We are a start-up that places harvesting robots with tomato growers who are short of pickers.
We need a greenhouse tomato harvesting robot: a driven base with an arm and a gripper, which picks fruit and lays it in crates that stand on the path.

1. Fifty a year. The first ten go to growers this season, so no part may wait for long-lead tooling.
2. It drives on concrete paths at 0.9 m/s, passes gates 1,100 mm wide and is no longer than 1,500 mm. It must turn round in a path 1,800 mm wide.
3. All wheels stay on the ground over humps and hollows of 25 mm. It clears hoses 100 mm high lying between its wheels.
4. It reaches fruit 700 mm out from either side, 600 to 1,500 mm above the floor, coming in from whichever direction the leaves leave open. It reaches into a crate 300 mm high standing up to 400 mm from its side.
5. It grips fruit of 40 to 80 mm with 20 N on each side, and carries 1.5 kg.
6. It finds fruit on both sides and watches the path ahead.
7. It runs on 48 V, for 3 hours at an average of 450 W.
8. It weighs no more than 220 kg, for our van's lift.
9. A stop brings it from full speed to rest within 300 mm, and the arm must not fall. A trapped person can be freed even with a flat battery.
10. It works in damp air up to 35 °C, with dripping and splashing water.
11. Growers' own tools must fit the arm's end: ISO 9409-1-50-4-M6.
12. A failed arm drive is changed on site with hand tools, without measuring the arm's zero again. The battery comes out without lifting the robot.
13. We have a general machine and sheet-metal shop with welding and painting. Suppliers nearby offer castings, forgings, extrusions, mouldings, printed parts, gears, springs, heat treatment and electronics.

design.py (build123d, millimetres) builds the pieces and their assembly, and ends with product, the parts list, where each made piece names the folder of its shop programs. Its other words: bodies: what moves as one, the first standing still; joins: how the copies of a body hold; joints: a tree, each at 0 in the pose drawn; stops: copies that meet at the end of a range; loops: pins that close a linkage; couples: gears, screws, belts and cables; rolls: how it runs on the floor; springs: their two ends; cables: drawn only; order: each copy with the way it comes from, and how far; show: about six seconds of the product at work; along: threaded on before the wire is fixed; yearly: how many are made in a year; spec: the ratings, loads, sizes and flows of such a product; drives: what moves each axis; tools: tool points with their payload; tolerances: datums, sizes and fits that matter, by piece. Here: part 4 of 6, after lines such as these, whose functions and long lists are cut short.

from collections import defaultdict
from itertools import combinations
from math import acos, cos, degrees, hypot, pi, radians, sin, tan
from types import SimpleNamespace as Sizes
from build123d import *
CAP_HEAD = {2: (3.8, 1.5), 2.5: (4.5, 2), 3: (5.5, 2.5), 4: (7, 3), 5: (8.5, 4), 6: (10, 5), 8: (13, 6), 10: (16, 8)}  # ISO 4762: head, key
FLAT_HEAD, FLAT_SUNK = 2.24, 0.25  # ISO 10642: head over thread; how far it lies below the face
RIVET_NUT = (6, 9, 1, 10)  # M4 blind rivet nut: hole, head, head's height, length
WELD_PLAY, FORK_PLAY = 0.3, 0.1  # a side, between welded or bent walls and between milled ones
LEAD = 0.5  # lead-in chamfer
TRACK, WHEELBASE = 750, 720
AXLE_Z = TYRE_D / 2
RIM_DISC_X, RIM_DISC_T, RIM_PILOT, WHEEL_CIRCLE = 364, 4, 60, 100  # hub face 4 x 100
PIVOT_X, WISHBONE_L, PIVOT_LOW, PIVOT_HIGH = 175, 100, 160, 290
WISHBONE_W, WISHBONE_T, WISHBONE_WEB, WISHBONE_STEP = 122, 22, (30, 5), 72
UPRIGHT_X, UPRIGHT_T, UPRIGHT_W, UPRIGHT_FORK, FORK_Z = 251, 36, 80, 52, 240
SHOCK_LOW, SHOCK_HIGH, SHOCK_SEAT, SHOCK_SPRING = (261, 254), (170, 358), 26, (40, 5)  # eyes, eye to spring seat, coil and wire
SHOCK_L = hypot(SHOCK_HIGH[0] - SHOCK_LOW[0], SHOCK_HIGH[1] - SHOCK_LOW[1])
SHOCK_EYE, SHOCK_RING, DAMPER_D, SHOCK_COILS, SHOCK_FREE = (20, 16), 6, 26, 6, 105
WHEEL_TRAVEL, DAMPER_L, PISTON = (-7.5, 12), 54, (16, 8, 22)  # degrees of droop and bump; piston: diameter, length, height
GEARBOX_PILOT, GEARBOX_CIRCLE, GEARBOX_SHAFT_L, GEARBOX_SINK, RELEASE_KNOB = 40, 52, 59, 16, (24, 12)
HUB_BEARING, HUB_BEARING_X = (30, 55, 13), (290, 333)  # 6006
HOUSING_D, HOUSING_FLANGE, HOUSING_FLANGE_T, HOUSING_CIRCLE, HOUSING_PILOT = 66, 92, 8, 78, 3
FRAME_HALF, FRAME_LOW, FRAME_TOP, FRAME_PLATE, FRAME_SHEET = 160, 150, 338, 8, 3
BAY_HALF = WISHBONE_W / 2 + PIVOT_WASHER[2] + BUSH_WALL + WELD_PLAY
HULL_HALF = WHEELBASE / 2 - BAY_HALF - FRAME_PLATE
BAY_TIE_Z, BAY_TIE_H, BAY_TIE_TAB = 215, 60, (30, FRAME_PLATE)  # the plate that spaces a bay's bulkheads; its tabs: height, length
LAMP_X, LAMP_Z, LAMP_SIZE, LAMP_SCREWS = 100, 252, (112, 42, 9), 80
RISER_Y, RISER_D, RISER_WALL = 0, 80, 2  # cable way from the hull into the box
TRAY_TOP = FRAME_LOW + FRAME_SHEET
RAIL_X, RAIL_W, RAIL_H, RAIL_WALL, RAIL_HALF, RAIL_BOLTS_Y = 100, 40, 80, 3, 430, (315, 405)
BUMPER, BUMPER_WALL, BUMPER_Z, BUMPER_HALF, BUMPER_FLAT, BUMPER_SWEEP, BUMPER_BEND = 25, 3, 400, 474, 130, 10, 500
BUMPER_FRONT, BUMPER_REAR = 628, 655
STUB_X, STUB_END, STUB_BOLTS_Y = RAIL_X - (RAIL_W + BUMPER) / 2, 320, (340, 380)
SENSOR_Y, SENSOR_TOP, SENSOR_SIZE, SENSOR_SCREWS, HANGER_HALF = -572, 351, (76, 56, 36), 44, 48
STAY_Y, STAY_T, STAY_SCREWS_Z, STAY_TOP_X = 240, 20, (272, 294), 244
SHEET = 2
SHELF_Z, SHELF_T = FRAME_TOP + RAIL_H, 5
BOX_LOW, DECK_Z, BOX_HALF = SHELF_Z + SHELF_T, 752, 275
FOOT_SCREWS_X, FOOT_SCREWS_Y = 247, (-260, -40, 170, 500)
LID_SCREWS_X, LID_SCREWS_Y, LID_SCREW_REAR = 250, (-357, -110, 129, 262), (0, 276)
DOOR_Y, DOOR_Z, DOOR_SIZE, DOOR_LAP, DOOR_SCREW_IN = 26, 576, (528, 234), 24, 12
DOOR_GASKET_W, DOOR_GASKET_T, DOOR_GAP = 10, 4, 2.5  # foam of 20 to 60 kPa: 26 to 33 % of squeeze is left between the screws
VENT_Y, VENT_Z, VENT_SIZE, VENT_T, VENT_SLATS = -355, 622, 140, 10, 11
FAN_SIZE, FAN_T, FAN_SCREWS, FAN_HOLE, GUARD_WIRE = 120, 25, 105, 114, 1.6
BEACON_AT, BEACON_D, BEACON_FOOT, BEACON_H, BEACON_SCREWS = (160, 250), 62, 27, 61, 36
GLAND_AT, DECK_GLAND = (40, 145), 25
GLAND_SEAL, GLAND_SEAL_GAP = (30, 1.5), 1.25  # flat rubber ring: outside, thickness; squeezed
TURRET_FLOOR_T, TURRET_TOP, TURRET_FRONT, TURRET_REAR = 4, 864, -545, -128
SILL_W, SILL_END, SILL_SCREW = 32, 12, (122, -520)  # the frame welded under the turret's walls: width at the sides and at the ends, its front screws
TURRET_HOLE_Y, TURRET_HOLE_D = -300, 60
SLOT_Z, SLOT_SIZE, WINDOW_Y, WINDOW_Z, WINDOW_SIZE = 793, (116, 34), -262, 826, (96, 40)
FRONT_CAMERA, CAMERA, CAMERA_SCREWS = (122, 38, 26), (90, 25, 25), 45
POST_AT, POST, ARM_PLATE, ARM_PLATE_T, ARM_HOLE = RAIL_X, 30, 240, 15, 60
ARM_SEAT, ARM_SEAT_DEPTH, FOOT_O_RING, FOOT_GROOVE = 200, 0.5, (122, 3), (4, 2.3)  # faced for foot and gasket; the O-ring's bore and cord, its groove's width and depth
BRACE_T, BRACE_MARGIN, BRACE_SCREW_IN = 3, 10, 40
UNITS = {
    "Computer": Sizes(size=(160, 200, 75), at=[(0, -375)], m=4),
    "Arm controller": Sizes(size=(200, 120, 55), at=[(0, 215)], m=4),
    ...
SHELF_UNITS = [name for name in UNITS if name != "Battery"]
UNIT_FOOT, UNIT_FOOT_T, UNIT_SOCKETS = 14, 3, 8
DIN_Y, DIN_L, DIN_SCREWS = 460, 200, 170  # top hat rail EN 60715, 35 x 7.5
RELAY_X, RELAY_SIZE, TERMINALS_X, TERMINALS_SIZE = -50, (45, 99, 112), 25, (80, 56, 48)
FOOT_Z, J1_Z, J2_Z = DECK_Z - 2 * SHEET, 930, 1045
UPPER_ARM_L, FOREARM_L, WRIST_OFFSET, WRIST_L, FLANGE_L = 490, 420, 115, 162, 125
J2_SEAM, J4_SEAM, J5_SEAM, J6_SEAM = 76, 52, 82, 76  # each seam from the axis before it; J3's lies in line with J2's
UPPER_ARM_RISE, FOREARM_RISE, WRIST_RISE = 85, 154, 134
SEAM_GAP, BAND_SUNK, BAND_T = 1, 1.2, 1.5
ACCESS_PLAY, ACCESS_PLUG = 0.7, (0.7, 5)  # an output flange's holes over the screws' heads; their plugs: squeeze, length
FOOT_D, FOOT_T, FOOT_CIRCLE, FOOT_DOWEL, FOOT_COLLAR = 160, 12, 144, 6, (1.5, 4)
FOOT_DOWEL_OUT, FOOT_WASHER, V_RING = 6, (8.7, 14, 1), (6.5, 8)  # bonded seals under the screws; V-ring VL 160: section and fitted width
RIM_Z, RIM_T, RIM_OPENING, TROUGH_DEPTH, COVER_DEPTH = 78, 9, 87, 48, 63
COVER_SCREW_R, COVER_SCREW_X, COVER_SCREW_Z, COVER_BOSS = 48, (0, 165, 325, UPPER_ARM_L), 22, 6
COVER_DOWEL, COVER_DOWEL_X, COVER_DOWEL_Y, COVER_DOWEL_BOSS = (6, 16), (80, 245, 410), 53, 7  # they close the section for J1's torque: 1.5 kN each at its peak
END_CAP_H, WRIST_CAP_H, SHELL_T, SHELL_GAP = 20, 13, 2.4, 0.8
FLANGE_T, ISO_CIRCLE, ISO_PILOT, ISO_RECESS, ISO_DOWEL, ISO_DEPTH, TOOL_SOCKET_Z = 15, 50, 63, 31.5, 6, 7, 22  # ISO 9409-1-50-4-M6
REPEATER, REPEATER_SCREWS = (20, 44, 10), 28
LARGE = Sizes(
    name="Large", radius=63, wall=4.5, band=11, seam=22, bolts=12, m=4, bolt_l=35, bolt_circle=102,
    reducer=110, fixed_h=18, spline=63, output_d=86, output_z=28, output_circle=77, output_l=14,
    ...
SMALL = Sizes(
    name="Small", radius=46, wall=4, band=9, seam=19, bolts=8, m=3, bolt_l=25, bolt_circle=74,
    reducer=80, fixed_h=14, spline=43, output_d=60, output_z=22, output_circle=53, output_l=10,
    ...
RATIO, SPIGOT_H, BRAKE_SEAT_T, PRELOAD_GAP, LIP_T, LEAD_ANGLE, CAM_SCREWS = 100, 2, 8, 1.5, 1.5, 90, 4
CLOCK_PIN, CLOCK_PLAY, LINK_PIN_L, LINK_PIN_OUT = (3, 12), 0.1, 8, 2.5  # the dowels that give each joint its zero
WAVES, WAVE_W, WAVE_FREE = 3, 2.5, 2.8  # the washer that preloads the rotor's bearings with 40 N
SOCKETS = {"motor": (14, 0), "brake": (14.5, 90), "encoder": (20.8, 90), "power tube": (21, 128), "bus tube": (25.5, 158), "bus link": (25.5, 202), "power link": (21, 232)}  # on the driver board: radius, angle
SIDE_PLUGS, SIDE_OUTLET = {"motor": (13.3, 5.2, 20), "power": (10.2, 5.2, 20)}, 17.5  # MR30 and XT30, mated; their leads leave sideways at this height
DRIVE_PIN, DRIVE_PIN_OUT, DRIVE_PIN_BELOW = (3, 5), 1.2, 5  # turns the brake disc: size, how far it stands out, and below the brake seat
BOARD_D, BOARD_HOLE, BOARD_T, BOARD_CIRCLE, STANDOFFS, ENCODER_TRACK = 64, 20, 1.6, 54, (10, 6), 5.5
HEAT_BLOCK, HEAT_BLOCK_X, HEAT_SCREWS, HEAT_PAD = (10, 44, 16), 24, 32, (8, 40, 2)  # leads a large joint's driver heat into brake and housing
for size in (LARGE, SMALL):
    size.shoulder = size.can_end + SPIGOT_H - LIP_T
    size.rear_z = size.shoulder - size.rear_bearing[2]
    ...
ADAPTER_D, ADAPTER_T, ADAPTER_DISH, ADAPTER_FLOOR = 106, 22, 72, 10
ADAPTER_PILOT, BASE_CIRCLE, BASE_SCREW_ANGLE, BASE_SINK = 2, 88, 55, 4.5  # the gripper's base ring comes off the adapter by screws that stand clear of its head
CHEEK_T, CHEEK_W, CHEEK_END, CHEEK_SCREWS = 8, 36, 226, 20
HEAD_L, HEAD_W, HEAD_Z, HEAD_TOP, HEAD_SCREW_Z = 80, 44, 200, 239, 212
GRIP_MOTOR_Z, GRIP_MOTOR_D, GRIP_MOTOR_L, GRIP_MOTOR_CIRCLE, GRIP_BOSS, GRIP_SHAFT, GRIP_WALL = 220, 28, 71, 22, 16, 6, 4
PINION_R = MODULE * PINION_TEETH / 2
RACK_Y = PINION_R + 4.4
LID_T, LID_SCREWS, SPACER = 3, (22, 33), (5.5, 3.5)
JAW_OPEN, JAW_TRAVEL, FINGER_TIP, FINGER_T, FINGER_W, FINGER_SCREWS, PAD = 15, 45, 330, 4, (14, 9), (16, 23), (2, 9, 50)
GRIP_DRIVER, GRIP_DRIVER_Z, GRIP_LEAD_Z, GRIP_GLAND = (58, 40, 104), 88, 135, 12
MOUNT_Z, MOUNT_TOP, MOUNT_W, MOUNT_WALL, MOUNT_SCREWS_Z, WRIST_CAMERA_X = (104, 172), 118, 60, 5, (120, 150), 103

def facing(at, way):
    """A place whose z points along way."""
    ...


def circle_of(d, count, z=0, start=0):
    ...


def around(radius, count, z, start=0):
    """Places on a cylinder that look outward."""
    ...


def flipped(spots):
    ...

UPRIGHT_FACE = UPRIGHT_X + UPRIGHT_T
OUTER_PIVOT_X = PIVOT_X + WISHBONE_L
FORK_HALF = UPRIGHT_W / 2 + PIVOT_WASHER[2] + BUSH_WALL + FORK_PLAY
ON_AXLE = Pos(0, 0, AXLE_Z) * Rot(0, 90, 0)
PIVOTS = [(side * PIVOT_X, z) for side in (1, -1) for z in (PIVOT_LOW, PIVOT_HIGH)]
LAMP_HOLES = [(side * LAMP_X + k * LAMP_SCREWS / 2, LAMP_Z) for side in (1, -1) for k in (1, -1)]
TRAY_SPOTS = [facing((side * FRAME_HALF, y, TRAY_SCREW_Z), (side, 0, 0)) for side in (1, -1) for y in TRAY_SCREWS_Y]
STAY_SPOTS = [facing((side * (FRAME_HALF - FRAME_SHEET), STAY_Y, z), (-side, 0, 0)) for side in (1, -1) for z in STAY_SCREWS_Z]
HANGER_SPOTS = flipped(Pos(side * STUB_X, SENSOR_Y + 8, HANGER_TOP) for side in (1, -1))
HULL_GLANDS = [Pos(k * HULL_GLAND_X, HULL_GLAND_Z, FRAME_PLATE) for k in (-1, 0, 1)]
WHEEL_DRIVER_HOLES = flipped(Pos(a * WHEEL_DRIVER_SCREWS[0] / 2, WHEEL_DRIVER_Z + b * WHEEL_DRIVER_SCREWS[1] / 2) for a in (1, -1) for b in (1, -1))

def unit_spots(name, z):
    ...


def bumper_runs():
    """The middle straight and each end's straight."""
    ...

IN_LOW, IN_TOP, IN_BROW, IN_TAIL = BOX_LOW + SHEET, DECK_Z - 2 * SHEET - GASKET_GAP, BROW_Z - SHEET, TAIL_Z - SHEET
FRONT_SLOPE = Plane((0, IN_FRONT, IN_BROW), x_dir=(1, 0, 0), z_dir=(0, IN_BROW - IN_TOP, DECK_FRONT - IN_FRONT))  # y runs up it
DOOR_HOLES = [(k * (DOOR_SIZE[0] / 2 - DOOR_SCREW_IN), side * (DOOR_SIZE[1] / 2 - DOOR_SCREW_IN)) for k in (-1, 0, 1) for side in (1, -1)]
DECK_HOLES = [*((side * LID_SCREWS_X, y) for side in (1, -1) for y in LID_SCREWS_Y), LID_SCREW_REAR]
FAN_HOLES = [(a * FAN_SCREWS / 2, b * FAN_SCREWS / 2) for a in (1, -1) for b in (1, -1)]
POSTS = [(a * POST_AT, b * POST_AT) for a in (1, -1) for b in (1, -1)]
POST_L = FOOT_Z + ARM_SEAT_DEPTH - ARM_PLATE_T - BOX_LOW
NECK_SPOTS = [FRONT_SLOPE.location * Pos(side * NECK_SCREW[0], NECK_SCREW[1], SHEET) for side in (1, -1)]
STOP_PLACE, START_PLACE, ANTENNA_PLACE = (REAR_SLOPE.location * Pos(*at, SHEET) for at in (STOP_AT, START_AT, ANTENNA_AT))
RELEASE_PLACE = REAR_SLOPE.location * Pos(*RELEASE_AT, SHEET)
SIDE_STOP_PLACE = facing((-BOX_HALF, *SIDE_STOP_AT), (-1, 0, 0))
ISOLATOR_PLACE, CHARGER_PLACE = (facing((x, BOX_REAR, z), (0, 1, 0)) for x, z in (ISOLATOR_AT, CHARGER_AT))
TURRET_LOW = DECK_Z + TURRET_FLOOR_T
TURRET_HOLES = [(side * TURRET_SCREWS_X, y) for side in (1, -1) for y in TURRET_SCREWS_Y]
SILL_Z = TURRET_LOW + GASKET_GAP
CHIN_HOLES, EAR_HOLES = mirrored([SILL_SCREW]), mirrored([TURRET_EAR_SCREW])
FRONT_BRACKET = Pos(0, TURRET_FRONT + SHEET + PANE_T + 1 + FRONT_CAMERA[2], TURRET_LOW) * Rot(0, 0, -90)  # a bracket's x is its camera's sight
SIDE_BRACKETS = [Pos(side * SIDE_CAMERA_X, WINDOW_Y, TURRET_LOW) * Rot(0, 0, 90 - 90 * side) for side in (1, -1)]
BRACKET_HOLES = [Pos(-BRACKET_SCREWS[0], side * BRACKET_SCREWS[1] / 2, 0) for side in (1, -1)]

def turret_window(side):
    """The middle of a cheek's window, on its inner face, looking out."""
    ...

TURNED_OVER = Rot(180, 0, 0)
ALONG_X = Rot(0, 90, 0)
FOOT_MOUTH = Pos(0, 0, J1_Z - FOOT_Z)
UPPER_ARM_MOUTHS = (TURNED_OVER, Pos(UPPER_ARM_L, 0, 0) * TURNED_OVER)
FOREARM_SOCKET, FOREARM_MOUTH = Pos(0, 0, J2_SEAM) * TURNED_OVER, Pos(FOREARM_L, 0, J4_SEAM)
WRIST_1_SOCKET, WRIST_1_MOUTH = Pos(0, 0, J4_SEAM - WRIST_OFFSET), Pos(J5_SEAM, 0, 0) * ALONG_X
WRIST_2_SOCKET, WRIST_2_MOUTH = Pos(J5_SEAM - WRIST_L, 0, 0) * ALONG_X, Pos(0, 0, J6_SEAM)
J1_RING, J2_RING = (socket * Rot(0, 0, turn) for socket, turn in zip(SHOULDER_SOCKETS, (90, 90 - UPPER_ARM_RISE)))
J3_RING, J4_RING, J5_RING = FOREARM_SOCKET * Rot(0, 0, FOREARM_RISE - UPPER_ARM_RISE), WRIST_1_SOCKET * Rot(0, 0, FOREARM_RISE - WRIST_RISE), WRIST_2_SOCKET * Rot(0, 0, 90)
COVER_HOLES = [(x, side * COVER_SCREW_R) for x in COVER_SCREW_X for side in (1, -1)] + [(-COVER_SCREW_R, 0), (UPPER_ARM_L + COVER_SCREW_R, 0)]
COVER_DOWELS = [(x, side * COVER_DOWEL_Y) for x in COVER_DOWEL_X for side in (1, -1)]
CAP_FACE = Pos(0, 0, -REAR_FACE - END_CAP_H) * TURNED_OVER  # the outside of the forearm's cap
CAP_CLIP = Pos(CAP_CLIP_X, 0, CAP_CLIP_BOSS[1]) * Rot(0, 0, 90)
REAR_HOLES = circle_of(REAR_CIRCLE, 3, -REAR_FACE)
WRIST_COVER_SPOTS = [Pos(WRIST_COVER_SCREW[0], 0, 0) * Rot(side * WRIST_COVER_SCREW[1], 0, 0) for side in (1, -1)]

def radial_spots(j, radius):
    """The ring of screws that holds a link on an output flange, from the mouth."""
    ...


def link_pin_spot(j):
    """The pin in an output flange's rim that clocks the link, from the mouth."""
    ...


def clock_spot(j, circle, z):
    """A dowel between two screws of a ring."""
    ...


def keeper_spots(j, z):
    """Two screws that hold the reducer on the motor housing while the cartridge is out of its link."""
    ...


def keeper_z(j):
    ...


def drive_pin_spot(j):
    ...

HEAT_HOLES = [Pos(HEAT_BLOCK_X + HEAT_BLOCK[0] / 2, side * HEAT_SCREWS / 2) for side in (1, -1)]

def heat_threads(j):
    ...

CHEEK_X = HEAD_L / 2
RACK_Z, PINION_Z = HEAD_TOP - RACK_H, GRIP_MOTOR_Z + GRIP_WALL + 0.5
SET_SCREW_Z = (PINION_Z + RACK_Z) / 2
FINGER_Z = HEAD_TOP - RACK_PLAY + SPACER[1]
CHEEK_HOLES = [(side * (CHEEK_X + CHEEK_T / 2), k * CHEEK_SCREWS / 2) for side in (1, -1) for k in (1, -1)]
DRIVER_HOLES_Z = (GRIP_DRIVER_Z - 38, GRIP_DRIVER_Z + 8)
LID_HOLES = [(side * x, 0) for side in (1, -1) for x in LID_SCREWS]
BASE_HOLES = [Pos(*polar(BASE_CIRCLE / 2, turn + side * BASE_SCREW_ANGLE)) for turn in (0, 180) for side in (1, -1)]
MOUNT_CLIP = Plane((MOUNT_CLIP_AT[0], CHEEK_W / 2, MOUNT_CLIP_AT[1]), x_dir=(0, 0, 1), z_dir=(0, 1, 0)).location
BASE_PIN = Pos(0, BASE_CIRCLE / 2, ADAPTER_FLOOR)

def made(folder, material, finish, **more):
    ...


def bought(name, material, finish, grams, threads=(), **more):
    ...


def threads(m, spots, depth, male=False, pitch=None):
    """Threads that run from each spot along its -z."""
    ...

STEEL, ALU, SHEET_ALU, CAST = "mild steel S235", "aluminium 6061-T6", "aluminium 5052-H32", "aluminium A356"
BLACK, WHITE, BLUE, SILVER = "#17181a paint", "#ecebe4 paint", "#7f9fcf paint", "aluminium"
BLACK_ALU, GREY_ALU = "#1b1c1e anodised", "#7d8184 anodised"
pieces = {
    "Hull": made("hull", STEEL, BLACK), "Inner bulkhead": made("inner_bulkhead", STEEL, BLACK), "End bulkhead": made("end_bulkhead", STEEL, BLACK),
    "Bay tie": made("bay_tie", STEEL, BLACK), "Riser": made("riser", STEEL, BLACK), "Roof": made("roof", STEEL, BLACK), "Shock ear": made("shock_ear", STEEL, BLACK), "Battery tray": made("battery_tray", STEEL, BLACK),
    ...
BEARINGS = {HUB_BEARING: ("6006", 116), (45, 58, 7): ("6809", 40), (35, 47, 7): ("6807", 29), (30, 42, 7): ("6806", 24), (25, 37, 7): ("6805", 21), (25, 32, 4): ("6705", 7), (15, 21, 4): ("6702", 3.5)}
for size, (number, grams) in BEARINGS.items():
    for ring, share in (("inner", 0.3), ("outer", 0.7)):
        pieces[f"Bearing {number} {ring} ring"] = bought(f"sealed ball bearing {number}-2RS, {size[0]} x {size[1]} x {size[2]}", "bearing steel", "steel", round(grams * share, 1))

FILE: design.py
for j, reducer, motor, brake, grams in (
        (LARGE, "strain wave reducer, high-torque hat unit 25 with crossed roller bearing and lip seal, 100 to 1, 87 N m at 2000 rpm, 140 on average, peak 204",
         "frameless torque motor 70 x 25, bore 40, 48 V 550 W, 1.75 N m at 12.5 A up to 3000 rpm, 4000 rpm free",
         "hollow-shaft spring-applied brake 2 N m, 48 V 7 W, bore 35", (560, 640, 110, 370, 145, 280, 22)),
        (SMALL, "strain wave reducer, high-torque hat unit 17 with crossed roller bearing and lip seal, 100 to 1, 31 N m at 2000 rpm, peak 70",
         "frameless torque motor 50 x 14, bore 28, 0.42 N m, 48 V",
         "hollow-shaft spring-applied brake 0.6 N m, 48 V 5 W, bore 25", (250, 220, 45, 110, 45, 130, 12))):
    encoder = f"twin absolute magnetic encoder, 19 bit with a non-volatile turn counter, 3.3 V, rings of bore {j.rear_bearing[0]} and {j.tube_bearing[0]}"
    pieces |= {f"{j.name} {name}": made(f"{j.name} {name}".lower().replace(" ", "_"), material, finish) for name, material, finish in (
        ("motor housing", ALU, BLACK_ALU), ("rotor shaft", "alloy steel 42CrMo4", "blackened steel"), ("brake seat", ALU, SILVER),
        ("output flange", "aluminium 7075-T6", SILVER), ("cable tube", ALU, SILVER))}
    pieces |= {
        f"{j.name} flexspline": bought(reducer, "alloy steel", "grey steel", grams[0]),
        f"{j.name} circular spline": bought(reducer, "bearing steel", "steel", grams[1], threads(j.m, circle_of(j.output_circle, j.bolts, j.output_z), 9)),
        f"{j.name} wave generator": bought(reducer, "alloy steel", "steel", grams[2]),
        f"{j.name} stator": bought(motor, "laminated silicon steel", "copper", grams[3]), f"{j.name} rotor": bought(motor, "steel ring with neodymium magnets", "nickel", grams[4]),
        f"{j.name} brake": bought(brake, "steel", "zinc steel", grams[5], threads(2.5, flipped(circle_of(BOARD_CIRCLE, 3, j.brake_end, 60)), 7) + threads(3, heat_threads(j), 6)),
        f"{j.name} brake disc": bought(brake, "steel", "grey steel", grams[6]),
        f"{j.name} encoder reader": bought(encoder, "FR4", "#1f3f7a plastic", 9),
        f"{j.name} motor encoder ring": bought(encoder, "steel", "blackened steel", 12), f"{j.name} output encoder ring": bought(encoder, "steel", "blackened steel", 8),
        f"{j.name} snap ring": bought(f"shaft snap ring SW {j.rear_bearing[0]}, {j.snap_ring[2]} thick, groove {j.snap_ring[0]}", "spring steel", "blackened steel", round(0.025 * j.snap_ring[0] * j.snap_ring[1] * j.snap_ring[2], 1), flexible=True),
        f"{j.name} wave washer": bought(f"wave washer for a bearing of {j.front_bearing[1]} mm, {j.wave_t} thick, free height {WAVE_FREE}, 40 N at {PRELOAD_GAP}", "spring steel", "blackened steel", 1, flexible=True),
        f"{j.name} flange plug": bought(f"rubber sealing plug for a {CAP_HEAD[j.m][0] + ACCESS_PLAY} mm bore, NBR", "rubber", "black rubber", 0.2),
        f"{j.name} O-ring": {"bought": f"ORING {j.pilot - 2.6}x1.5"}}

# ================================================================ where each copy lies, in the order of assembly

places, bodies, screw_sizes = defaultdict(list), defaultdict(list, frame=[]), {}
joins, joints, loops, couples, stops, springs, drives, wheels, cables, order = ([] for _ in range(10))
X, Y, Z = Vector(1, 0, 0), Vector(0, 1, 0), Vector(0, 0, 1)
SCREW_NAMES = {"ISO4762": "Cap screw", "ISO7380": "Button screw", "ISO10642": "Countersunk screw", "ISO4026": "Set screw"}
CAP, BUTTON, FLAT, SET = SCREW_NAMES


def point(place, *at):
    return (place * Pos(*at)).position


def toward(place, way=Z):
    return point(place, way) - place.position


def numbers(vector):
    return [round(v, 4) for v in vector]


def copy(piece, body, place=Pos()):
    places[piece].append(place)
    bodies[body].append(name := f"{piece}-{len(places[piece])}")
    return name


def put(steps, names, way=None, travel=0, then=()):
    """then: the further straight moves of a way out that turns corners."""
    if then:
        steps.append({"put": list(names), "path": [numbers(move) for move in (Vector(way) * travel, *then)]})
    else:
        steps.append({"put": list(names), **({"from": numbers(way), "travel": travel} if steps and way is not None else {})})


def fit(steps, piece, body, place=Pos(), way=None, travel=0, **joined):
    """Puts one copy in; joined gives, by the kind of join, the copies that it is fast to."""
    put(steps, [name := copy(piece, body, place)], way, travel)
    joins.extend([name, other, kind] for kind, others in joined.items() for other in ([others] if isinstance(others, str) else others))
    return name


def fit_all(steps, piece, body, spots, travel, then=(), **joined):
    """Copies that each come in along their own z; those that point the same way make one step."""
    ways = defaultdict(list)
    for spot in spots:
        ways[tuple(numbers(toward(spot)))].append(name := copy(piece, body, spot))
        joins.extend([name, other, kind] for kind, other in joined.items())
    for way, names in ways.items():
        put(steps, names, way, travel, then)
    return [name for names in ways.values() for name in names]


def screws(steps, standard, m, length, body, spots, frame=Pos(), travel=0, then=()):
    # Every screw in a tapped hole goes in with medium thread locker, which also seals the holes that run through; it is listed as no join
    piece = f"{SCREW_NAMES[standard]} M{m}x{length}"
    pieces[piece], screw_sizes[piece] = {"bought": f"{standard} M{m}x{length}"}, (standard, m, length)
    return fit_all(steps, piece, body, [frame * spot for spot in spots], travel or length + 5, then)


def group(steps, name, inner, way, travel, then=()):
    steps.append({"group": name, "steps": inner})
    put(steps, ["@" + name], way, travel, then)


def lifted(spots, by):
    return [spot * Pos(0, 0, by) for spot in spots]


def hinge(name, on, moves, place, way=Z, **more):
    joints.append({"name": name, "type": "hinge", "on": on, "moves": moves, "at": numbers(place.position), "axis": numbers(toward(place, way)), **more})


def bearing(steps, size, place, housing, inner_body, outer_body, way, travel=25):
    """Presses a bearing into its housing, if one is named; gives the inner ring."""
    inner, outer = (copy(f"Bearing {BEARINGS[size][0]} {ring} ring", body, place) for ring, body in (("inner", inner_body), ("outer", outer_body)))
    put(steps, [inner, outer], way, travel)
    joins.extend([[outer, housing, "press"]] if housing else [])
    return inner


def bolted(steps, length, body, spots, grip, then=()):
    """M8 bolts with lock nuts."""
    screws(steps, CAP, 8, length, body, spots)
    fit_all(steps, "Lock nut", body, flipped(lifted(spots, -grip)), 20, then)


# ---------------------------------------------------------------- frame: MIG welded

hull, UPRIGHT_PLATE = fit(order, "Hull", "frame"), Rot(90, 0, 0)
riser = fit(order, "Riser", "frame", Pos(0, RISER_Y), Z, 10, weld=hull)
ENDS = {"front": Pos(), "rear": Rot(0, 0, 180)}
bulkheads = []
for end in ENDS.values():
    axle, out = end * Pos(0, -WHEELBASE / 2, 0), toward(end, -Y)
    inner = fit(order, "Inner bulkhead", "frame", axle * Pos(0, BAY_HALF + FRAME_PLATE) * UPRIGHT_PLATE, out, 30, weld=hull)
    roof = fit(order, "Roof", "frame", axle * Pos(0, 0, FRAME_TOP), out, 30, weld=inner)
    tie = fit(order, "Bay tie", "frame", axle * Pos(0, 0, BAY_TIE_Z) * ALONG_X, out, 30, weld=inner)
    outer = fit(order, "End bulkhead", "frame", axle * Pos(0, -BAY_HALF) * UPRIGHT_PLATE, out, 30, weld=[roof, tie])
    for side in ENDS.values():
        for y in (-UPRIGHT_FORK / 2, UPRIGHT_FORK / 2 + FRAME_PLATE):
            fit(order, "Shock ear", "frame", axle * side * Pos(0, y) * UPRIGHT_PLATE, Z, 30, weld=roof)
    bulkheads += [(axle, inner, 1), (axle, outer, -1)]
fit_all(order, "Riser grommet", "frame", [Pos(0, RISER_Y, BOX_LOW), *flipped([Pos(0, RISER_Y, FRAME_TOP - FRAME_SHEET)])], 15, glue=riser)
for axle, plate, side in bulkheads:
    fit_all(order, "Pivot bush", "frame", [axle * facing((x, side * BAY_HALF, z), (0, -side, 0)) for x, z in PIVOTS], 12, press=plate)
for end, (_, plate, _) in zip(ENDS.values(), bulkheads[1::2]):
    front = end * Pos(0, -WHEELBASE / 2 - BAY_HALF) * UPRIGHT_PLATE
    inside = end * Pos(0, -HULL_HALF) * UPRIGHT_PLATE
    fit_all(order, "Hull gland", "frame", [inside * spot for spot in HULL_GLANDS], 15)
    put(order, [copy("Wheel driver", "frame", inside)], -Z, 130)
    screws(order, CAP, 4, 10, "frame", lifted(WHEEL_DRIVER_HOLES, UNIT_FOOT_T), inside, 70, [-Z * 130])
    fit_all(order, "Plate grommet", "frame", flipped(front * Pos(side * LAMP_X, LAMP_Z) for side in (1, -1)), 12, glue=plate)
    fit_all(order, "Lamp", "frame", [front * Pos(side * LAMP_X, LAMP_Z, FRAME_PLATE) for side in (1, -1)], 20)
    screws(order, CAP, 4, 14, "frame", flipped(Pos(*at) for at in LAMP_HOLES), front)

# ---------------------------------------------------------------- suspension and wheel drives

CORNERS = {f"{end} {hand}": Pos(0, along * WHEELBASE / 2) * Rot(0, 0, turn) for end, along in (("front", -1), ("rear", 1)) for hand, turn in (("left", 0), ("right", 180))}
SHOCK = Plane((SHOCK_LOW[0], 0, SHOCK_LOW[1]), x_dir=(SHOCK_HIGH[1] - SHOCK_LOW[1], 0, SHOCK_LOW[0] - SHOCK_HIGH[0]), z_dir=(SHOCK_HIGH[0] - SHOCK_LOW[0], 0, SHOCK_HIGH[1] - SHOCK_LOW[1])).location


def both_sides(x, half, z):
    return [facing((x, side * half, z), (0, side, 0)) for side in (1, -1)]


def build_corner(name, corner):
    carrier, wheel, axle, out = f"{name} upright", f"{name} wheel", corner * ON_AXLE, toward(corner, X)
    arms = {f"{name} lower wishbone": PIVOT_LOW, f"{name} upper wishbone": PIVOT_HIGH}
    for body, z in arms.items():
        steps = []
        arm = fit(steps, "Wishbone", body, corner * Pos(PIVOT_X, 0, z))
        fit_all(steps, "Pivot bush", body, flipped(corner * spot for spot in both_sides(OUTER_PIVOT_X, FORK_HALF, z)), 12, press=arm)
        pivots = [corner * spot for spot in both_sides(PIVOT_X, WISHBONE_W / 2, z)]
        fit_all(steps, "Pivot washer", body, pivots, 10, glue=arm)
        group(order, body, steps, out, 60)
        fit_all(order, "Shoulder screw", body, pivots, 30)

    steps, hub_steps, pivots = [], [], [corner * spot for z in arms.values() for spot in both_sides(OUTER_PIVOT_X, UPRIGHT_W / 2, z)]
    upright = fit(steps, "Upright", carrier, corner)
    fit_all(steps, "Pivot washer", carrier, pivots, 10, glue=upright)
    put(steps, [motor := copy("Wheel motor", carrier, axle), shaft := copy("Wheel motor shaft", wheel, axle)], -out, 70)
    screws(steps, CAP, 5, 30, carrier, circle_of(GEARBOX_CIRCLE, 4, UPRIGHT_FACE - GEARBOX_SINK, 45), axle)
    housing = fit(hub_steps, "Bearing housing", carrier, axle)
    rings = [bearing(hub_steps, HUB_BEARING, axle * Pos(0, 0, x), housing, wheel, carrier, out * way) for x, way in zip(HUB_BEARING_X, (-1, 1))]
    hub = fit(hub_steps, "Wheel hub", wheel, axle, out, 85, press=rings)
    fit(hub_steps, "Circlip", wheel, axle, -out, 24, snap=hub)
    fit(hub_steps, "Hub plug", wheel, axle * Pos(0, 0, RIM_DISC_X + RIM_DISC_T + 1), out, 15, press=hub)
    group(steps, f"{name} hub", hub_steps, out, 45)
    screws(steps, CAP, 6, 20, carrier, circle_of(HOUSING_CIRCLE, 4, UPRIGHT_FACE + HOUSING_FLANGE_T, 45), axle)
    group(order, carrier, steps, out, 240)
    fit_all(order, "Shoulder screw", carrier, pivots, 30)

    shock, steps = corner * SHOCK, []
    put(steps, [damper := copy("Damper body", f"{name} damper", shock), rod := copy("Damper rod", f"{name} damper rod", shock)])
    spring = fit(steps, "Suspension spring", f"{name} damper", shock * Pos(0, 0, SHOCK_SEAT), -toward(shock), 130)
    fit(steps, "Spring ring", f"{name} damper", shock * Pos(0, 0, SHOCK_SEAT - SHOCK_RING), -toward(shock), 45)
    for body, z in ((carrier, 0), ("frame", SHOCK_L)):
        fit_all(steps, "Eye spacer", body, [shock * spot for spot in both_sides(0, SHOCK_EYE[1] / 2 + 0.05, z)], 25)
    group(order, f"{name} coil-over", steps, toward(corner, Vector(0.6, 0, 0.8)), 120)
    away = Y * (1 if corner.position.Y > 0 else -1)
    for (x, z), half, body, length in ((SHOCK_LOW, UPRIGHT_W / 2, carrier, 90), (SHOCK_HIGH, UPRIGHT_FORK / 2 + FRAME_PLATE, "frame", 80)):
        bolted(order, length, body, [facing(point(corner, x, 0, z) + away * half, away)], 2 * half)

    lower, upper = arms
    hinge(f"{name} suspension", "frame", lower, corner * Pos(PIVOT_X, 0, PIVOT_LOW), -Y, range=list(WHEEL_TRAVEL))
    hinge(f"{name} upright", lower, carrier, corner * Pos(OUTER_PIVOT_X, 0, PIVOT_LOW), Y)
    hinge(f"{name} upper pivot", "frame", upper, corner * Pos(PIVOT_X, 0, PIVOT_HIGH), -Y)
    hinge(f"{name} damper eye", carrier, f"{name} damper", shock, Y)
    joints.append({"name": f"{name} damper", "type": "slide", "on": f"{name} damper", "moves": f"{name} damper rod", "at": numbers(shock.position), "axis": numbers(toward(shock))})
    loops.append({"between": [upper, carrier], "at": numbers(point(corner, OUTER_PIVOT_X, 0, PIVOT_HIGH)), "axis": numbers(Y)})
    loops.append({"between": [f"{name} damper rod", "frame"], "at": numbers(point(shock, 0, 0, SHOCK_L)), "axis": numbers(Y)})
    stops.extend({"joint": f"{name} suspension", "at": angle, "between": [rod, damper]} for angle in WHEEL_TRAVEL)
    springs.append({"copy": spring, "from": [f"{name} damper", numbers(point(shock, 0, 0, SHOCK_SEAT))], "to": [f"{name} damper rod", numbers(point(shock, 0, 0, SHOCK_L - SHOCK_SEAT))]})
    hinge(wheel, carrier, wheel, Pos(point(corner, TRACK / 2, 0, AXLE_Z)), X)
    drives.append({"joint": wheel, "by": [motor, shaft], "rated": 57, "peak": 100, "speed": 300, "brake": True})  # turning on the spot on concrete takes 48 N m


for name, corner in CORNERS.items():
    build_corner(name, corner)

for side in (1, -1):
    fit(order, "Box stay", "frame", Pos(0, STAY_Y) * Rot(0, 0, 90 - 90 * side), X * side, 40)
screws(order, CAP, 6, 16, "frame", STAY_SPOTS)


def fit_units(steps, names, z):
    for name in names:
        fit_all(steps, name, "frame", [Pos(*at, z) for at in UNITS[name].at], 30)
        screws(steps, CAP, UNITS[name].m, UNITS[name].m + 4, "frame", unit_spots(name, z + UNIT_FOOT_T))


steps = []
tray = fit(steps, "Battery tray", "frame")
fit_all(steps, "Large clinch nut", "frame", flipped(lifted(TRAY_SPOTS, -2 * FRAME_SHEET - WELD_PLAY) + unit_spots("Battery", FRAME_LOW)), 8, press=tray)
fit_units(steps, ["Battery"], TRAY_TOP)
group(order, "battery tray", steps, -Z, 145)  # with the battery's plug pulled in the box, it is let down to the floor and slides out under the axles
screws(order, BUTTON, 6, 12, "frame", TRAY_SPOTS)

# ---------------------------------------------------------------- deck: rails, bumpers, shelf and the arm's support

steps = []
fit(steps, "Shelf", "frame")
for side in (1, -1):
    rail = fit(steps, "Deck rail", "frame", Pos(side * RAIL_X, 0, FRAME_TOP + RAIL_H / 2) * Rot(0, 0, 90 - 90 * side), -Z, 30)
    # The sleeves are bonded into their holes with retaining compound, so that they stay while the deck is lifted
    fit_all(steps, "Long sleeve", "frame", flipped(Pos(side * RAIL_X, b * y, SHELF_Z - RAIL_WALL) for b in (1, -1) for y in RAIL_BOLTS_Y), RAIL_H, glue=rail)
    fit_all(steps, "Rail sleeve", "frame", [facing((side * (RAIL_X - RAIL_W / 2 + RAIL_WALL), b * y, BUMPER_Z), X * side) for b in (1, -1) for y in STUB_BOLTS_Y], RAIL_W, glue=rail)
fit_units(steps, ["Battery connector"], BOX_LOW)
fit_all(steps, "Post", "frame", [Pos(x, y, BOX_LOW) * Rot(0, 0, 0 if y > 0 else 180) for x, y in POSTS], 30)
screws(steps, CAP, 8, 25, "frame", flipped(Pos(*at, SHELF_Z - RAIL_WALL) for at in POSTS))
for end in ENDS.values():
    face = end * Pos(0, -POST_AT - POST / 2, BOX_LOW + POST_L / 2) * UPRIGHT_PLATE
    fit_all(steps, "Brace", "frame", [face], 20)
    screws(steps, CAP, 6, 16, "frame", [Pos(a * POST_AT, b * (POST_L / 2 - BRACE_SCREW_IN), BRACE_T) for a in (1, -1) for b in (1, -1)], face)
arm_plate = fit(steps, "Arm plate", "frame", Pos(0, 0, FOOT_Z), Z, 30)
screws(steps, CAP, 8, 25, "frame", [Pos(*at, FOOT_Z + ARM_SEAT_DEPTH - 8.5) for at in POSTS])
fit_all(steps, "Foot dowel", "frame", circle_of(FOOT_CIRCLE, 2, FOOT_Z + FOOT_DOWEL_OUT - 20), 25, press=arm_plate)
group(order, "deck", steps, Z, 40)
screws(order, CAP, 8, 95, "frame", [Pos(a * RAIL_X, b * y, BOX_LOW) for a in (1, -1) for b in (1, -1) for y in RAIL_BOLTS_Y])
screws(order, FLAT, 5, 16, "frame", [Pos(side * STAY_TOP_X, STAY_Y, BOX_LOW - FLAT_SUNK) for side in (1, -1)])

for (name, end), reach in zip(ENDS.items(), (BUMPER_FRONT, BUMPER_REAR)):
    steps, middle = [], end * Pos(0, -reach, BUMPER_Z)
    bumper, tubes = fit(steps, "Bumper", "frame", middle), {side: end * Pos(side * STUB_X, 0, BUMPER_Z) * Rot(0, 0, 180) for side in (1, -1)}
    stubs = [fit(steps, f"{name.title()} stub", "frame", tube, toward(end, Y), 20, weld=bumper) for tube in tubes.values()]
    if name == "front":
        for tube, spot in zip(stubs, lifted(HANGER_SPOTS, -SHEET - RIVET_NUT[2])):
            fit_all(steps, "Rivet nut", "frame", [spot], 15, crimp=tube)
    for tube, place in zip(stubs, tubes.values()):
        fit_all(steps, "Stub sleeve", "frame", [place * facing((BUMPER_WALL - BUMPER / 2, y, 0), X) for y in STUB_BOLTS_Y], BUMPER, glue=tube)
    for side in (1, -1):
        tip = Pos(side * BUMPER_FLAT, BUMPER_BEND) * Rot(0, 0, side * BUMPER_SWEEP) * Pos(side * bumper_runs()[1], -BUMPER_BEND) * Rot(0, side * 90, 0)
        fit_all(steps, "Tube plug", "frame", [middle * tip], 20, press=bumper)
    group(order, f"{name} bumper", steps, toward(end, -Y), 130)
    bolted(order, 75, "frame", [end * facing((side * (RAIL_X + RAIL_W / 2), -y, BUMPER_Z), (side, 0, 0)) for side in (1, -1) for y in STUB_BOLTS_Y], RAIL_W + BUMPER, (toward(end, -Y) * 150, -Z * 400))

steps, sensor = [], Pos(0, SENSOR_Y, SENSOR_TOP)
fit(steps, "Sensor hanger", "frame")
put(steps, [copy("Range sensor", "frame", sensor), copy("Sensor window", "frame", sensor)], -Z, 20)
screws(steps, BUTTON, 4, 8, "frame", circle_of(SENSOR_SCREWS, 2, SHEET), sensor)
group(order, "range sensor", steps, -Z, 30)
screws(order, BUTTON, 4, 14, "frame", HANGER_SPOTS)

fit_units(order, [name for name in SHELF_UNITS if name != "Battery connector"], BOX_LOW)
rail = fit(order, "Mounting rail", "frame", Pos(0, DIN_Y, BOX_LOW), Z, 20)
screws(order, BUTTON, 4, 6, "frame", circle_of(DIN_SCREWS, 2, 1), Pos(0, DIN_Y, BOX_LOW))
for name, x in (("Safety relay", RELAY_X), ("Terminal block", TERMINALS_X)):
    fit(order, name, "frame", Pos(x, DIN_Y, BOX_LOW), Z, 20, snap=rail)

# ---------------------------------------------------------------- box and turret: TIG welded, ground and powder coated

def pressed_panel(steps, piece, nuts, way, travel, weld):
    """A panel that takes its clinch nuts before it is welded."""
    inner = []
    panel = fit(inner, piece, "frame", weld=weld)
    fit_all(inner, "Clinch nut", "frame", nuts, 6, press=panel)
    group(steps, piece.lower(), inner, way, travel)
    return panel


steps, sides = [], []
WALLS = [Plane((side * BOX_HALF, 0, 0), x_dir=(0, side, 0), z_dir=(side, 0, 0)).location for side in (1, -1)]
front = fit(steps, "Front panel", "frame")
fit_all(steps, "Clinch nut", "frame", flipped(lifted(NECK_SPOTS, -SHEET)), 6, press=front)
for hand, side, wall in zip(("Left", "Right"), (1, -1), WALLS):
    nuts = [*[Pos(side * FOOT_SCREWS_X, y, IN_LOW) for y in FOOT_SCREWS_Y], *flipped(Pos(side * LID_SCREWS_X, y, IN_TOP) for y in LID_SCREWS_Y),
            *flipped(wall * Pos(side * DOOR_Y, DOOR_Z) * Pos(*at, -SHEET) for at in DOOR_HOLES)]
    sides.append(pressed_panel(steps, f"{hand} side panel", nuts, X * side, 80, front))
    fit(steps, "Opening rib", "frame", wall * Pos(side * DOOR_Y, DOOR_Z, -SHEET), -X * side, 60, weld=sides[-1])
pressed_panel(steps, "Rear panel", flipped([Pos(*LID_SCREW_REAR, IN_TOP)]), Y + Z, 40, sides)
nose = fit(steps, "Nose", "frame", Pos(), -Y, 20, weld=front)
fit(steps, "Nose top", "frame", Pos(), Z, 20, weld=[nose, front])
for side, panel, wall in zip((1, -1), sides, WALLS):
    vent = wall * Pos(side * VENT_Y, VENT_Z)
    fit_all(steps, "Vent grille", "frame", [vent], 20)
    behind_fan, inward, door = vent * Pos(0, 0, -SHEET - FAN_T), -X * side, wall * Pos(side * DOOR_Y, DOOR_Z)
    put(steps, [copy("Fan", "frame", behind_fan if side > 0 else vent * Pos(0, 0, -SHEET) * TURNED_OVER)], inward, 60, [-Z * 300])  # in on the right, out on the left
    fit_all(steps, "Fan guard", "frame", [behind_fan * TURNED_OVER], 30, [-Z * 300])
    screws(steps, CAP, 4, 35, "frame", flipped(Pos(*at, -GUARD_WIRE) for at in FAN_HOLES), behind_fan, 60, [-Z * 300])
    fit_all(steps, "Door gasket", "frame", [door], 10, glue=panel)
    fit_all(steps, "Door stop", "frame", [door * Pos(*at) for at in DOOR_HOLES], 6)
for place in (STOP_PLACE, SIDE_STOP_PLACE):
    put(steps, [copy(name, "frame", place) for name in ("Stop body", "Stop head")], toward(place), 60)
    for name in ("Stop nut", "Stop contacts"):
        put(steps, [copy(name, "frame", place)], -toward(place), 50, [-Z * 300])
for name, contacts, place in (("Reset button", "Reset contacts", START_PLACE), ("Isolator", "Isolator contacts", ISOLATOR_PLACE), ("Charging socket", None, CHARGER_PLACE), ("Antenna", None, ANTENNA_PLACE),
                              ("Release pendant", None, RELEASE_PLACE)):
    fit_all(steps, name, "frame", [place], 60)
    fit(steps, "Panel nut", "frame", place * Pos(0, 0, -SHEET), -toward(place), 55)
    if contacts:
        fit(steps, contacts, "frame", place, -toward(place), 20)
fit(steps, "Turret neck", "frame", Pos(), FRONT_SLOPE.z_dir, 20)
screws(steps, BUTTON, 4, 8, "frame", lifted(NECK_SPOTS, SHEET))
group(order, "box", steps, Z, 350)
screws(order, BUTTON, 4, 10, "frame", flipped(Pos(side * FOOT_SCREWS_X, y, SHELF_Z) for side in (1, -1) for y in FOOT_SCREWS_Y))
for side, wall in zip((1, -1), WALLS):
    door, steps = wall * Pos(side * DOOR_Y, DOOR_Z, DOOR_GAP), []
    skin = fit(steps, "Door", "frame", door)
    fit(steps, "Door rib", "frame", door, -X * side, 20, weld=skin)
    group(order, f"{'left' if side > 0 else 'right'} door", steps, X * side, 40)
    screws(order, BUTTON, 4, 10, "frame", [Pos(*at, SHEET) for at in DOOR_HOLES], door)

fit(order, "Lid gasket", "frame", Pos(0, 0, IN_TOP + SHEET), Z, 10, glue=sides)
fit_all(order, "Gasket stop", "frame", [Pos(*at, IN_TOP + SHEET) for at in DECK_HOLES], 6)
fit(order, "Foot gasket", "frame", Pos(0, 0, FOOT_Z), Z, 20, glue=arm_plate)
steps, shell = [], []
lid = fit(steps, "Deck lid", "frame")
fit_all(steps, "Clinch nut", "frame", flipped(Pos(*at, DECK_Z - SHEET) for at in EAR_HOLES), 6, press=lid)
turret_floor = fit(steps, "Turret floor", "frame", Pos(), Z, 20, glue=lid)  # bedded in sealing adhesive
screws(steps, BUTTON, 4, 10, "frame", [Pos(*at, TURRET_LOW) for at in EAR_HOLES])
fit(steps, "Turret gasket", "frame", Pos(), Z, 10, glue=turret_floor)
fit_all(steps, "Gasket stop", "frame", [Pos(*at, TURRET_LOW) for at in TURRET_HOLES + CHIN_HOLES], 6)
fit(steps, "Turret grommet", "frame", Pos(0, TURRET_HOLE_Y, TURRET_LOW), Z, 12, glue=turret_floor)
CAMERAS = []
for bracket, camera, place, z in (("Front camera bracket", "Front camera", FRONT_BRACKET, SLOT_Z), *(("Side camera bracket", "Camera", place, WINDOW_Z) for place in SIDE_BRACKETS)):
    eye, unit = place * Plane((0, 0, z - TURRET_LOW), x_dir=Y, z_dir=X).location, []
    fit(unit, bracket, "frame", place)
    fit_all(unit, camera, "frame", [eye], 15)
    screws(unit, BUTTON, 3, 6, "frame", flipped(circle_of(CAMERA_SCREWS, 2, -SHEET)), eye)
    group(steps, f"turret camera {len(CAMERAS) + 1}", unit, Z, 20)
    screws(steps, BUTTON, 4, 6, "frame", lifted(BRACKET_HOLES, SHEET), place)
    CAMERAS.append(eye)
sill = fit(shell, "Turret sill", "frame")
fit_all(shell, "Clinch nut", "frame", [Pos(*at, SILL_Z + SHEET) for at in TURRET_HOLES + CHIN_HOLES], 6, press=sill)
crown = fit(shell, "Turret crown", "frame", Pos(), Z, 20, weld=sill)
cheeks = {side: fit(shell, f"{hand} turret cheek", "frame", Pos(), X * side, 70, weld=[crown, sill]) for hand, side in (("Left", 1), ("Right", -1))}
fit_all(shell, "Front pane", "frame", [Plane((0, TURRET_FRONT + SHEET, SLOT_Z), x_dir=X, z_dir=Y).location], 20, glue=crown)
for side, cheek in cheeks.items():
    fit_all(shell, "Side pane", "frame", flipped([turret_window(side).location]), 90, glue=cheek)
group(steps, "turret", shell, Z, 4, [-Y * SILL_END, Z * 120])
screws(steps, BUTTON, 4, 12, "frame", flipped(Pos(*at, DECK_Z) for at in CHIN_HOLES))
screws(steps, BUTTON, 4, 14, "frame", flipped(Pos(*at, DECK_Z - SHEET) for at in TURRET_HOLES))
put(steps, [copy(name, "frame", Pos(*BEACON_AT, DECK_Z)) for name in ("Beacon foot", "Beacon dome")], Z, 20)
screws(steps, BUTTON, 4, 10, "frame", flipped(circle_of(BEACON_SCREWS, 2)), Pos(*BEACON_AT, DECK_Z - SHEET))
fit(steps, "Gland seal", "frame", Pos(*GLAND_AT, DECK_Z), Z, 10)
fit(steps, "Gland", "frame", Pos(*GLAND_AT, DECK_Z + GLAND_SEAL_GAP), Z, 20)
fit(steps, "Gland nut", "frame", Pos(*GLAND_AT, DECK_Z - SHEET), -Z, 20)
group(order, "lid", steps, Z, 40)
screws(order, BUTTON, 4, 10, "frame", [Pos(*at, DECK_Z) for at in DECK_HOLES])

for name, corner in CORNERS.items():
    wheel, axle = f"{name} wheel", corner * ON_AXLE
    put(order, [tyre := copy("Tyre", wheel, Pos(point(corner, TRACK / 2, 0, 0)) * ON_AXLE), copy("Rim", wheel, axle * Pos(0, 0, TRACK / 2))], toward(corner, X), 190)
    screws(order, CAP, 10, 16, wheel, circle_of(WHEEL_CIRCLE, 4, RIM_DISC_X + RIM_DISC_T), axle)
    wheels.append([wheel, tyre])

# ---------------------------------------------------------------- arm

FOOT = Pos(0, 0, FOOT_Z)
SHOULDER = Pos(0, 0, J2_Z) * Rot(0, 0, -90)
UPPER_ARM = Pos(0, -J2_SEAM, J2_Z) * Rot(90, 0, 0) * Rot(0, 0, UPPER_ARM_RISE)
FOREARM = UPPER_ARM * Pos(UPPER_ARM_L, 0, -J2_SEAM) * Rot(0, 0, FOREARM_RISE - UPPER_ARM_RISE)
WRIST_1 = FOREARM * Pos(FOREARM_L, 0, WRIST_OFFSET) * Rot(0, 0, WRIST_RISE - FOREARM_RISE)
WRIST_2 = WRIST_1 * Pos(WRIST_L, 0, 0) * Rot(-90, 0, 0)
TOOL = WRIST_2 * Pos(0, 0, FLANGE_L)
cartridges = {}


def build_cartridge(j, name, mouth, fixed, moving):
    """Builds a joint, closed and tested, on the bench, and screws it into its housing through its output flange."""
    at, out, spinning, steps = mouth * Pos(0, 0, -j.seam), toward(mouth), f"{name} rotor", []
    part = lambda piece: f"{j.name} {piece}"
    housing = fit(steps, part("motor housing"), fixed, at)
    fit_all(steps, "Clocking pin", fixed, [at * clock_spot(j, j.bolt_circle, -(j.flange + CLOCK_PIN[1]) / 2)], 15, press=housing)
    fit(steps, part("O-ring"), fixed, at * Pos(0, 0, -j.flange - j.ring / 2), -out, 40)
    fit(steps, part("wave washer"), fixed, at * Pos(0, 0, -0.2), -out, 55)
    front = bearing(steps, j.front_bearing, at * Pos(0, 0, -j.front_bearing[2]), None, spinning, fixed, -out, 55)
    stator = fit(steps, part("stator"), fixed, at, -out, 45, glue=housing)
    shaft = fit(steps, part("rotor shaft"), spinning, at, -out, 80, press=front)
    rotor = fit(steps, part("rotor"), spinning, at, -out, 70, glue=shaft)
    seat = fit(steps, part("brake seat"), fixed, at, -out, 40)
    fit(steps, "Large lead grommet" if j is LARGE else "Lead grommet", fixed, at * flipped(circle_of(2 * j.lead_r, 1, j.brake_z, LEAD_ANGLE))[0], -out, 15, glue=seat)
    joins.append([bearing(steps, j.rear_bearing, at * Pos(0, 0, j.rear_z), None, spinning, fixed, -out, 30), shaft, "press"])
    fit(steps, part("snap ring"), spinning, at, -out, 25, snap=shaft)
    fit_all(steps, "Drive pin", spinning, [at * drive_pin_spot(j) * Pos(0, 0, DRIVE_PIN_OUT - DRIVE_PIN[1])], 35, press=shaft)
    put(steps, [copy(part("brake"), fixed, at), copy(part("brake disc"), spinning, at)], -out, 30)
    screws(steps, CAP, j.rear_m, j.rear_l, fixed, flipped(circle_of(j.rear_circle, 3, j.brake_end)), at)
    put(steps, [flexspline := copy(part("flexspline"), fixed, at), spline := copy(part("circular spline"), moving, at), cam := copy(part("wave generator"), spinning, at)], out, 30)
    screws(steps, CAP, j.rear_m, j.keeper_l, fixed, keeper_spots(j, keeper_z(j)), at)
    screws(steps, CAP, j.rear_m, j.cam_h + 5, spinning, circle_of(j.cam_circle, CAM_SCREWS, j.cam_z + j.cam_h), at)
    bearing(steps, j.tube_bearing, at * Pos(0, 0, j.shaft_end), shaft, moving, spinning, -out)
    fit(steps, part("motor encoder ring"), spinning, at * Pos(0, 0, j.shaft_end), -out, 10, glue=shaft)
    tube = fit(steps, part("cable tube"), moving, at, out, 125)
    flange = fit(steps, part("output flange"), moving, at, out, 20, glue=tube)
    fit_all(steps, "Clocking pin", moving, [at * clock_spot(j, j.output_circle, j.web_top - CLOCK_PIN[1])], 18, press=flange)
    screws(steps, CAP, j.m, j.output_l, moving, circle_of(j.output_circle, j.bolts, j.web_top), at)
    fit_all(steps, "Link pin", moving, [mouth * link_pin_spot(j) * Pos(0, 0, LINK_PIN_OUT - LINK_PIN_L)], 12, press=flange)
    fit(steps, part("output encoder ring"), moving, at * Pos(0, 0, j.shaft_end - 4), -out, 10, glue=tube)
    posts = lambda z: [at * spot for spot in flipped(circle_of(BOARD_CIRCLE, 3, z, 60))]
    fit_all(steps, "Long standoff", fixed, posts(j.brake_end), 10)
    fit(steps, part("encoder reader"), fixed, at, -out, 15)
    fit_all(steps, "Short standoff", fixed, posts(j.reader_z - BOARD_T), 10)
    if j is LARGE:
        back = at * Pos(0, 0, j.brake_end) * TURNED_OVER
        block = fit(steps, "Heat block", fixed, back, -out, 25)
        screws(steps, FLAT, 3, 20, fixed, lifted(HEAT_HOLES, HEAT_BLOCK[2] - FLAT_SUNK), back)
        fit(steps, "Heat pad", fixed, back, -out, 10, glue=block)
    board = fit(steps, "Driver board", fixed, at * Pos(0, 0, j.board_z) * TURNED_OVER, -out, 15)
    for kind in SIDE_PLUGS:
        spots = [at * circle_of(2 * r, 1, j.board_z - BOARD_T, angle)[0] for socket, (r, angle) in SOCKETS.items() if socket.startswith(kind)]
        fit_all(steps, f"{kind.title()} plug", fixed, flipped(spots), 10, solder=board)
    screws(steps, CAP, 2.5, 6, fixed, posts(j.board_z - BOARD_T))
    group(order, name, steps, out, 140)
    screws(order, CAP, j.m, j.bolt_l, fixed, circle_of(j.bolt_circle, j.bolts, j.fixed_h), at, j.bolt_l + j.hub_top)
    fit_all(order, part("flange plug"), moving, [at * spot for spot in circle_of(j.bolt_circle, j.bolts, j.hub_top - LEAD)], 10, press=flange)
    cartridges[name] = Sizes(j=j, at=at, fixed=fixed, moving=moving, stator=stator, rotor=rotor, cam=cam, ring={fixed: flexspline, moving: spline})


def close_socket(j, socket, link, body, band):
    screws(order, FLAT, j.m, j.radial_l, body, radial_spots(j, j.radius - BAND_SUNK - FLAT_SUNK), socket)
    order.append({"put": [name := copy(band, body, socket)], "in_place": "opened"})
    joins.append([name, link, "glue"])


def axis(name, on, moves, span, pose=0):
    """Rated: the motor's lasting torque through the reducer at 80 %, or the reducer's own limit if that is lower. Peak: the reducer's, at start and stop."""
    c = cartridges[name]
    hinge(name, on, moves, c.at, range=[-span - pose, span - pose])
    hinge(f"{name} rotor", c.fixed, f"{name} rotor", c.at)
    couples.append({"follows": f"{name} rotor", "drive": name, "ratio": RATIO * (1 if c.fixed == on else -1), "between": [c.cam, c.ring[moves]], "unit": True})
    drives.append({"joint": name, "by": [c.stator, c.rotor], "rated": c.j.rated, "peak": c.j.peak, "speed": c.j.speed, "brake": True})


fit(order, "Foot O-ring", "frame", FOOT * Pos(0, 0, FOOT_O_RING[1] / 2 - FOOT_GROOVE[1]), Z, 20)
foot = fit(order, "Foot", "frame", FOOT, Z, 40)
fit(order, "Foot V-ring", "frame", Pos(0, 0, DECK_Z), Z, 200, press=foot)
fit_all(order, "Sealing washer", "frame", [FOOT * spot for spot in circle_of(FOOT_CIRCLE, 4, FOOT_T, 45)], 15)
screws(order, CAP, 8, 25, "frame", circle_of(FOOT_CIRCLE, 4, FOOT_T + FOOT_WASHER[2], 45), FOOT)
build_cartridge(LARGE, "J1", FOOT * FOOT_MOUTH, "frame", "shoulder")
shoulder = fit(order, "Shoulder", "shoulder", SHOULDER, Z, 30)
close_socket(LARGE, SHOULDER * J1_RING, shoulder, "shoulder", "Large band")

on_robot, order = order, []  # the upper arm takes both its joints on the bench
upper_arm = fit(order, "Upper arm", "upper arm", UPPER_ARM)
fit_all(order, "Cover dowel", "upper arm", [UPPER_ARM * Pos(*at, RIM_Z - COVER_DOWEL[1] / 2) for at in COVER_DOWELS], 20, press=upper_arm)
build_cartridge(LARGE, "J2", UPPER_ARM * UPPER_ARM_MOUTHS[0], "upper arm", "shoulder")
build_cartridge(LARGE, "J3", UPPER_ARM * UPPER_ARM_MOUTHS[1], "upper arm", "forearm")
group(on_robot, "upper arm", order, -Y, 30)
order = on_robot
close_socket(LARGE, SHOULDER * J2_RING, shoulder, "shoulder", "Large band")
forearm = fit(order, "Forearm", "forearm", FOREARM, Y, 30)
close_socket(LARGE, FOREARM * J3_RING, forearm, "forearm", "Large band")
build_cartridge(SMALL, "J4", FOREARM * FOREARM_MOUTH, "forearm", "wrist 1")
wrist_1 = fit(order, "Wrist 1", "wrist 1", WRIST_1, -Y, 25)
close_socket(SMALL, WRIST_1 * J4_RING, wrist_1, "wrist 1", "Pale band")
build_cartridge(SMALL, "J5", WRIST_1 * WRIST_1_MOUTH, "wrist 1", "wrist 2")
wrist_2 = fit(order, "Wrist 2", "wrist 2", WRIST_2, toward(WRIST_2, X), 25)
close_socket(SMALL, WRIST_2 * J5_RING, wrist_2, "wrist 2", "Pale band")
J6_MOUTH = WRIST_2 * WRIST_2_MOUTH
build_cartridge(SMALL, "J6", J6_MOUTH, "wrist 2", "tool")
tool_flange = fit(order, "Tool flange", "tool", J6_MOUTH, toward(TOOL), 25)
close_socket(SMALL, J6_MOUTH, tool_flange, "tool", "Small band")
TOOL_SOCKET = J6_MOUTH * around(SMALL.radius, 1, TOOL_SOCKET_Z, 180)[0]
fit_all(order, "Tool socket", "tool", [TOOL_SOCKET], 15)

# Covers and caps are bedded on a bead of non-setting sealant, which is not drawn
cover = fit(order, "Upper arm cover", "upper arm", UPPER_ARM * Pos(0, 0, RIM_Z), -Y, 60)
screws(order, CAP, 4, 30, "upper arm", [Pos(*at, RIM_Z + COVER_SCREW_Z) for at in COVER_HOLES], UPPER_ARM)
steps, FOREARM_END = [], FOREARM * Pos(FOREARM_L, 0)
REPEATER_PLACE = FOREARM_END * CAP_FACE
cap = fit(steps, "Forearm cap", "forearm", FOREARM_END)
fit_all(steps, "Insert", "forearm", [REPEATER_PLACE * CAP_CLIP], 8, press=cap)
fit_all(steps, "USB repeater", "forearm", [REPEATER_PLACE], 10)
screws(steps, BUTTON, 3, 8, "forearm", flipped(circle_of(REPEATER_SCREWS, 2, -SHELL_T, 90)), REPEATER_PLACE)
group(order, "forearm cap", steps, -toward(FOREARM_END), 110)
fit(order, "Wrist cap", "wrist 2", WRIST_2, -toward(WRIST_2), 110)
for body, place in (("forearm", FOREARM_END), ("wrist 2", WRIST_2)):
    screws(order, CAP, 3, 12, body, flipped(lifted(REAR_HOLES, -4)), place)
fit(order, "Wrist cover", "wrist 1", WRIST_1, -Y, 50)
screws(order, BUTTON, 3, 8, "wrist 1", lifted(WRIST_COVER_SPOTS, SMALL.radius + SHELL_GAP + SHELL_T), WRIST_1)

# The joints themselves turn this far. The controller keeps the arm clear of box and turret, which J2 would meet beyond about 125 degrees from upright.
axis("J1", "frame", "shoulder", 175)
axis("J2", "shoulder", "upper arm", 175, 90 - UPPER_ARM_RISE)
axis("J3", "upper arm", "forearm", 160, UPPER_ARM_RISE - FOREARM_RISE)
axis("J4", "forearm", "wrist 1", 175, WRIST_RISE - FOREARM_RISE)
axis("J5", "wrist 1", "wrist 2", 175)
axis("J6", "wrist 2", "tool", 360)

# ---------------------------------------------------------------- gripper

ahead, HALF_TURNS = toward(TOOL), (TOOL, TOOL * Rot(0, 0, 180))
steps = []
adapter = fit(steps, "Tool adapter", "tool", TOOL)
fit(steps, "Tool dowel", "tool", TOOL * Pos(ISO_CIRCLE / 2, 0, -5), -ahead, 15, press=adapter)
fit(steps, "Clocking pin", "tool", TOOL * BASE_PIN * Pos(0, 0, 4 - CLOCK_PIN[1]), ahead, 15, press=adapter)
group(order, "tool adapter", steps, ahead, 20)
screws(order, CAP, 6, 20, "tool", circle_of(ISO_CIRCLE, 4, ADAPTER_FLOOR + ADAPTER_PILOT, 45), TOOL)

on_robot, order = order, []  # the gripper is built and tested on the bench
fit(order, "Gripper base", "tool", TOOL)
fit_all(order, "Gripper cheek", "tool", HALF_TURNS, 15)
screws(order, CAP, 4, 16, "tool", flipped(Pos(*at, ADAPTER_FLOOR + BASE_SINK) for at in CHEEK_HOLES), TOOL)
fit_all(order, "Gripper gland", "tool", [TOOL * facing((-CHEEK_X - CHEEK_T, 0, GRIP_LEAD_Z), -X)], 12)
fit(order, "Gripper driver", "tool", TOOL, toward(TOOL, Y), 50)
screws(order, BUTTON, 4, 16, "tool", [facing((CHEEK_X + CHEEK_T, 0, z), X) for z in DRIVER_HOLES_Z], TOOL)

steps, motor_face = [], TOOL * Pos(0, 0, GRIP_MOTOR_Z)
head = fit(steps, "Gripper head", "tool", TOOL)
put(steps, [grip_motor := copy("Gripper motor", "tool", motor_face), grip_shaft := copy("Gripper motor shaft", "pinion", motor_face)], -ahead, 45)
screws(steps, FLAT, 3, 8, "tool", circle_of(GRIP_MOTOR_CIRCLE, 2, GRIP_WALL - FLAT_SUNK), motor_face)
pinion = fit(steps, "Pinion", "pinion", TOOL, ahead, 20)
screws(steps, SET, 3, 4, "pinion", [facing((0, GRIP_SHAFT / 2 + 3.5, SET_SCREW_Z), Y)], TOOL)
JAWS = {name: side * Pos(JAW_OPEN, 0, 0) for name, side in zip(("upper jaw", "lower jaw"), HALF_TURNS)}
racks = {name: fit(steps, "Rack", name, place, ahead, 15) for name, place in JAWS.items()}
fit(steps, "Gripper lid", "tool", TOOL, ahead, 10)
screws(steps, FLAT, 3, 10, "tool", [Pos(*at, HEAD_TOP + LID_T - FLAT_SUNK) for at in LID_HOLES], TOOL)
for name, place in JAWS.items():
    fit_all(steps, "Finger spacer", name, [place * Pos(x, RACK_Y, FINGER_Z - SPACER[1]) for x in FINGER_SCREWS], 8)
    finger = fit(steps, "Finger", name, place, ahead, 10)
    screws(steps, CAP, 3, 14, name, [Pos(x, RACK_Y, FINGER_Z + FINGER_T) for x in FINGER_SCREWS], place)
    fit(steps, "Finger pad", name, place, -toward(place, X), 5, glue=finger)  # with silicone adhesive
    joints.append({"name": name, "type": "slide", "on": "tool", "moves": name, "at": numbers(point(place, 0, RACK_Y, RACK_Z)), "axis": numbers(toward(place, X))})
    couples.append({"follows": name, "drive": "gripper", "ratio": radians(PINION_R), "between": [racks[name], pinion]})
group(order, "gripper head", steps, ahead, 90)
screws(order, BUTTON, 4, 16, "tool", [facing((side * (CHEEK_X + CHEEK_T), k * CHEEK_SCREWS / 2, HEAD_SCREW_Z), X * side) for side in (1, -1) for k in (1, -1)], TOOL)
hinge("gripper", "tool", "pinion", motor_face, -Z, range=[round(degrees(travel / PINION_R), 1) for travel in (-JAW_OPEN, JAW_TRAVEL - JAW_OPEN)])
drives.append({"joint": "gripper", "by": [grip_motor, grip_shaft], "rated": 0.6, "peak": 0.9, "speed": 330, "brake": False})  # the driver limits the current: 24 to 36 N at each pad

steps, WRIST_CAMERA = [], TOOL * Pos(WRIST_CAMERA_X, 0, MOUNT_Z[1]) * Rot(0, 0, 90)
mount = fit(steps, "Camera mount", "tool", TOOL)
fit_all(steps, "Insert", "tool", [TOOL * MOUNT_CLIP], 8, press=mount)
fit_all(steps, "Camera", "tool", [WRIST_CAMERA], 15)
screws(steps, BUTTON, 3, 8, "tool", flipped(circle_of(CAMERA_SCREWS, 2, -MOUNT_WALL)), WRIST_CAMERA)
group(order, "wrist camera", steps, toward(TOOL, X), 20)
screws(order, CAP, 4, 12, "tool", [facing((CHEEK_X + CHEEK_T + MOUNT_WALL, 0, z), X) for z in MOUNT_SCREWS_Z], TOOL)
group(on_robot, "gripper", order, ahead, 20)
order = on_robot
screws(order, CAP, 4, 16, "tool", lifted(BASE_HOLES, ADAPTER_T - BASE_SINK), TOOL)
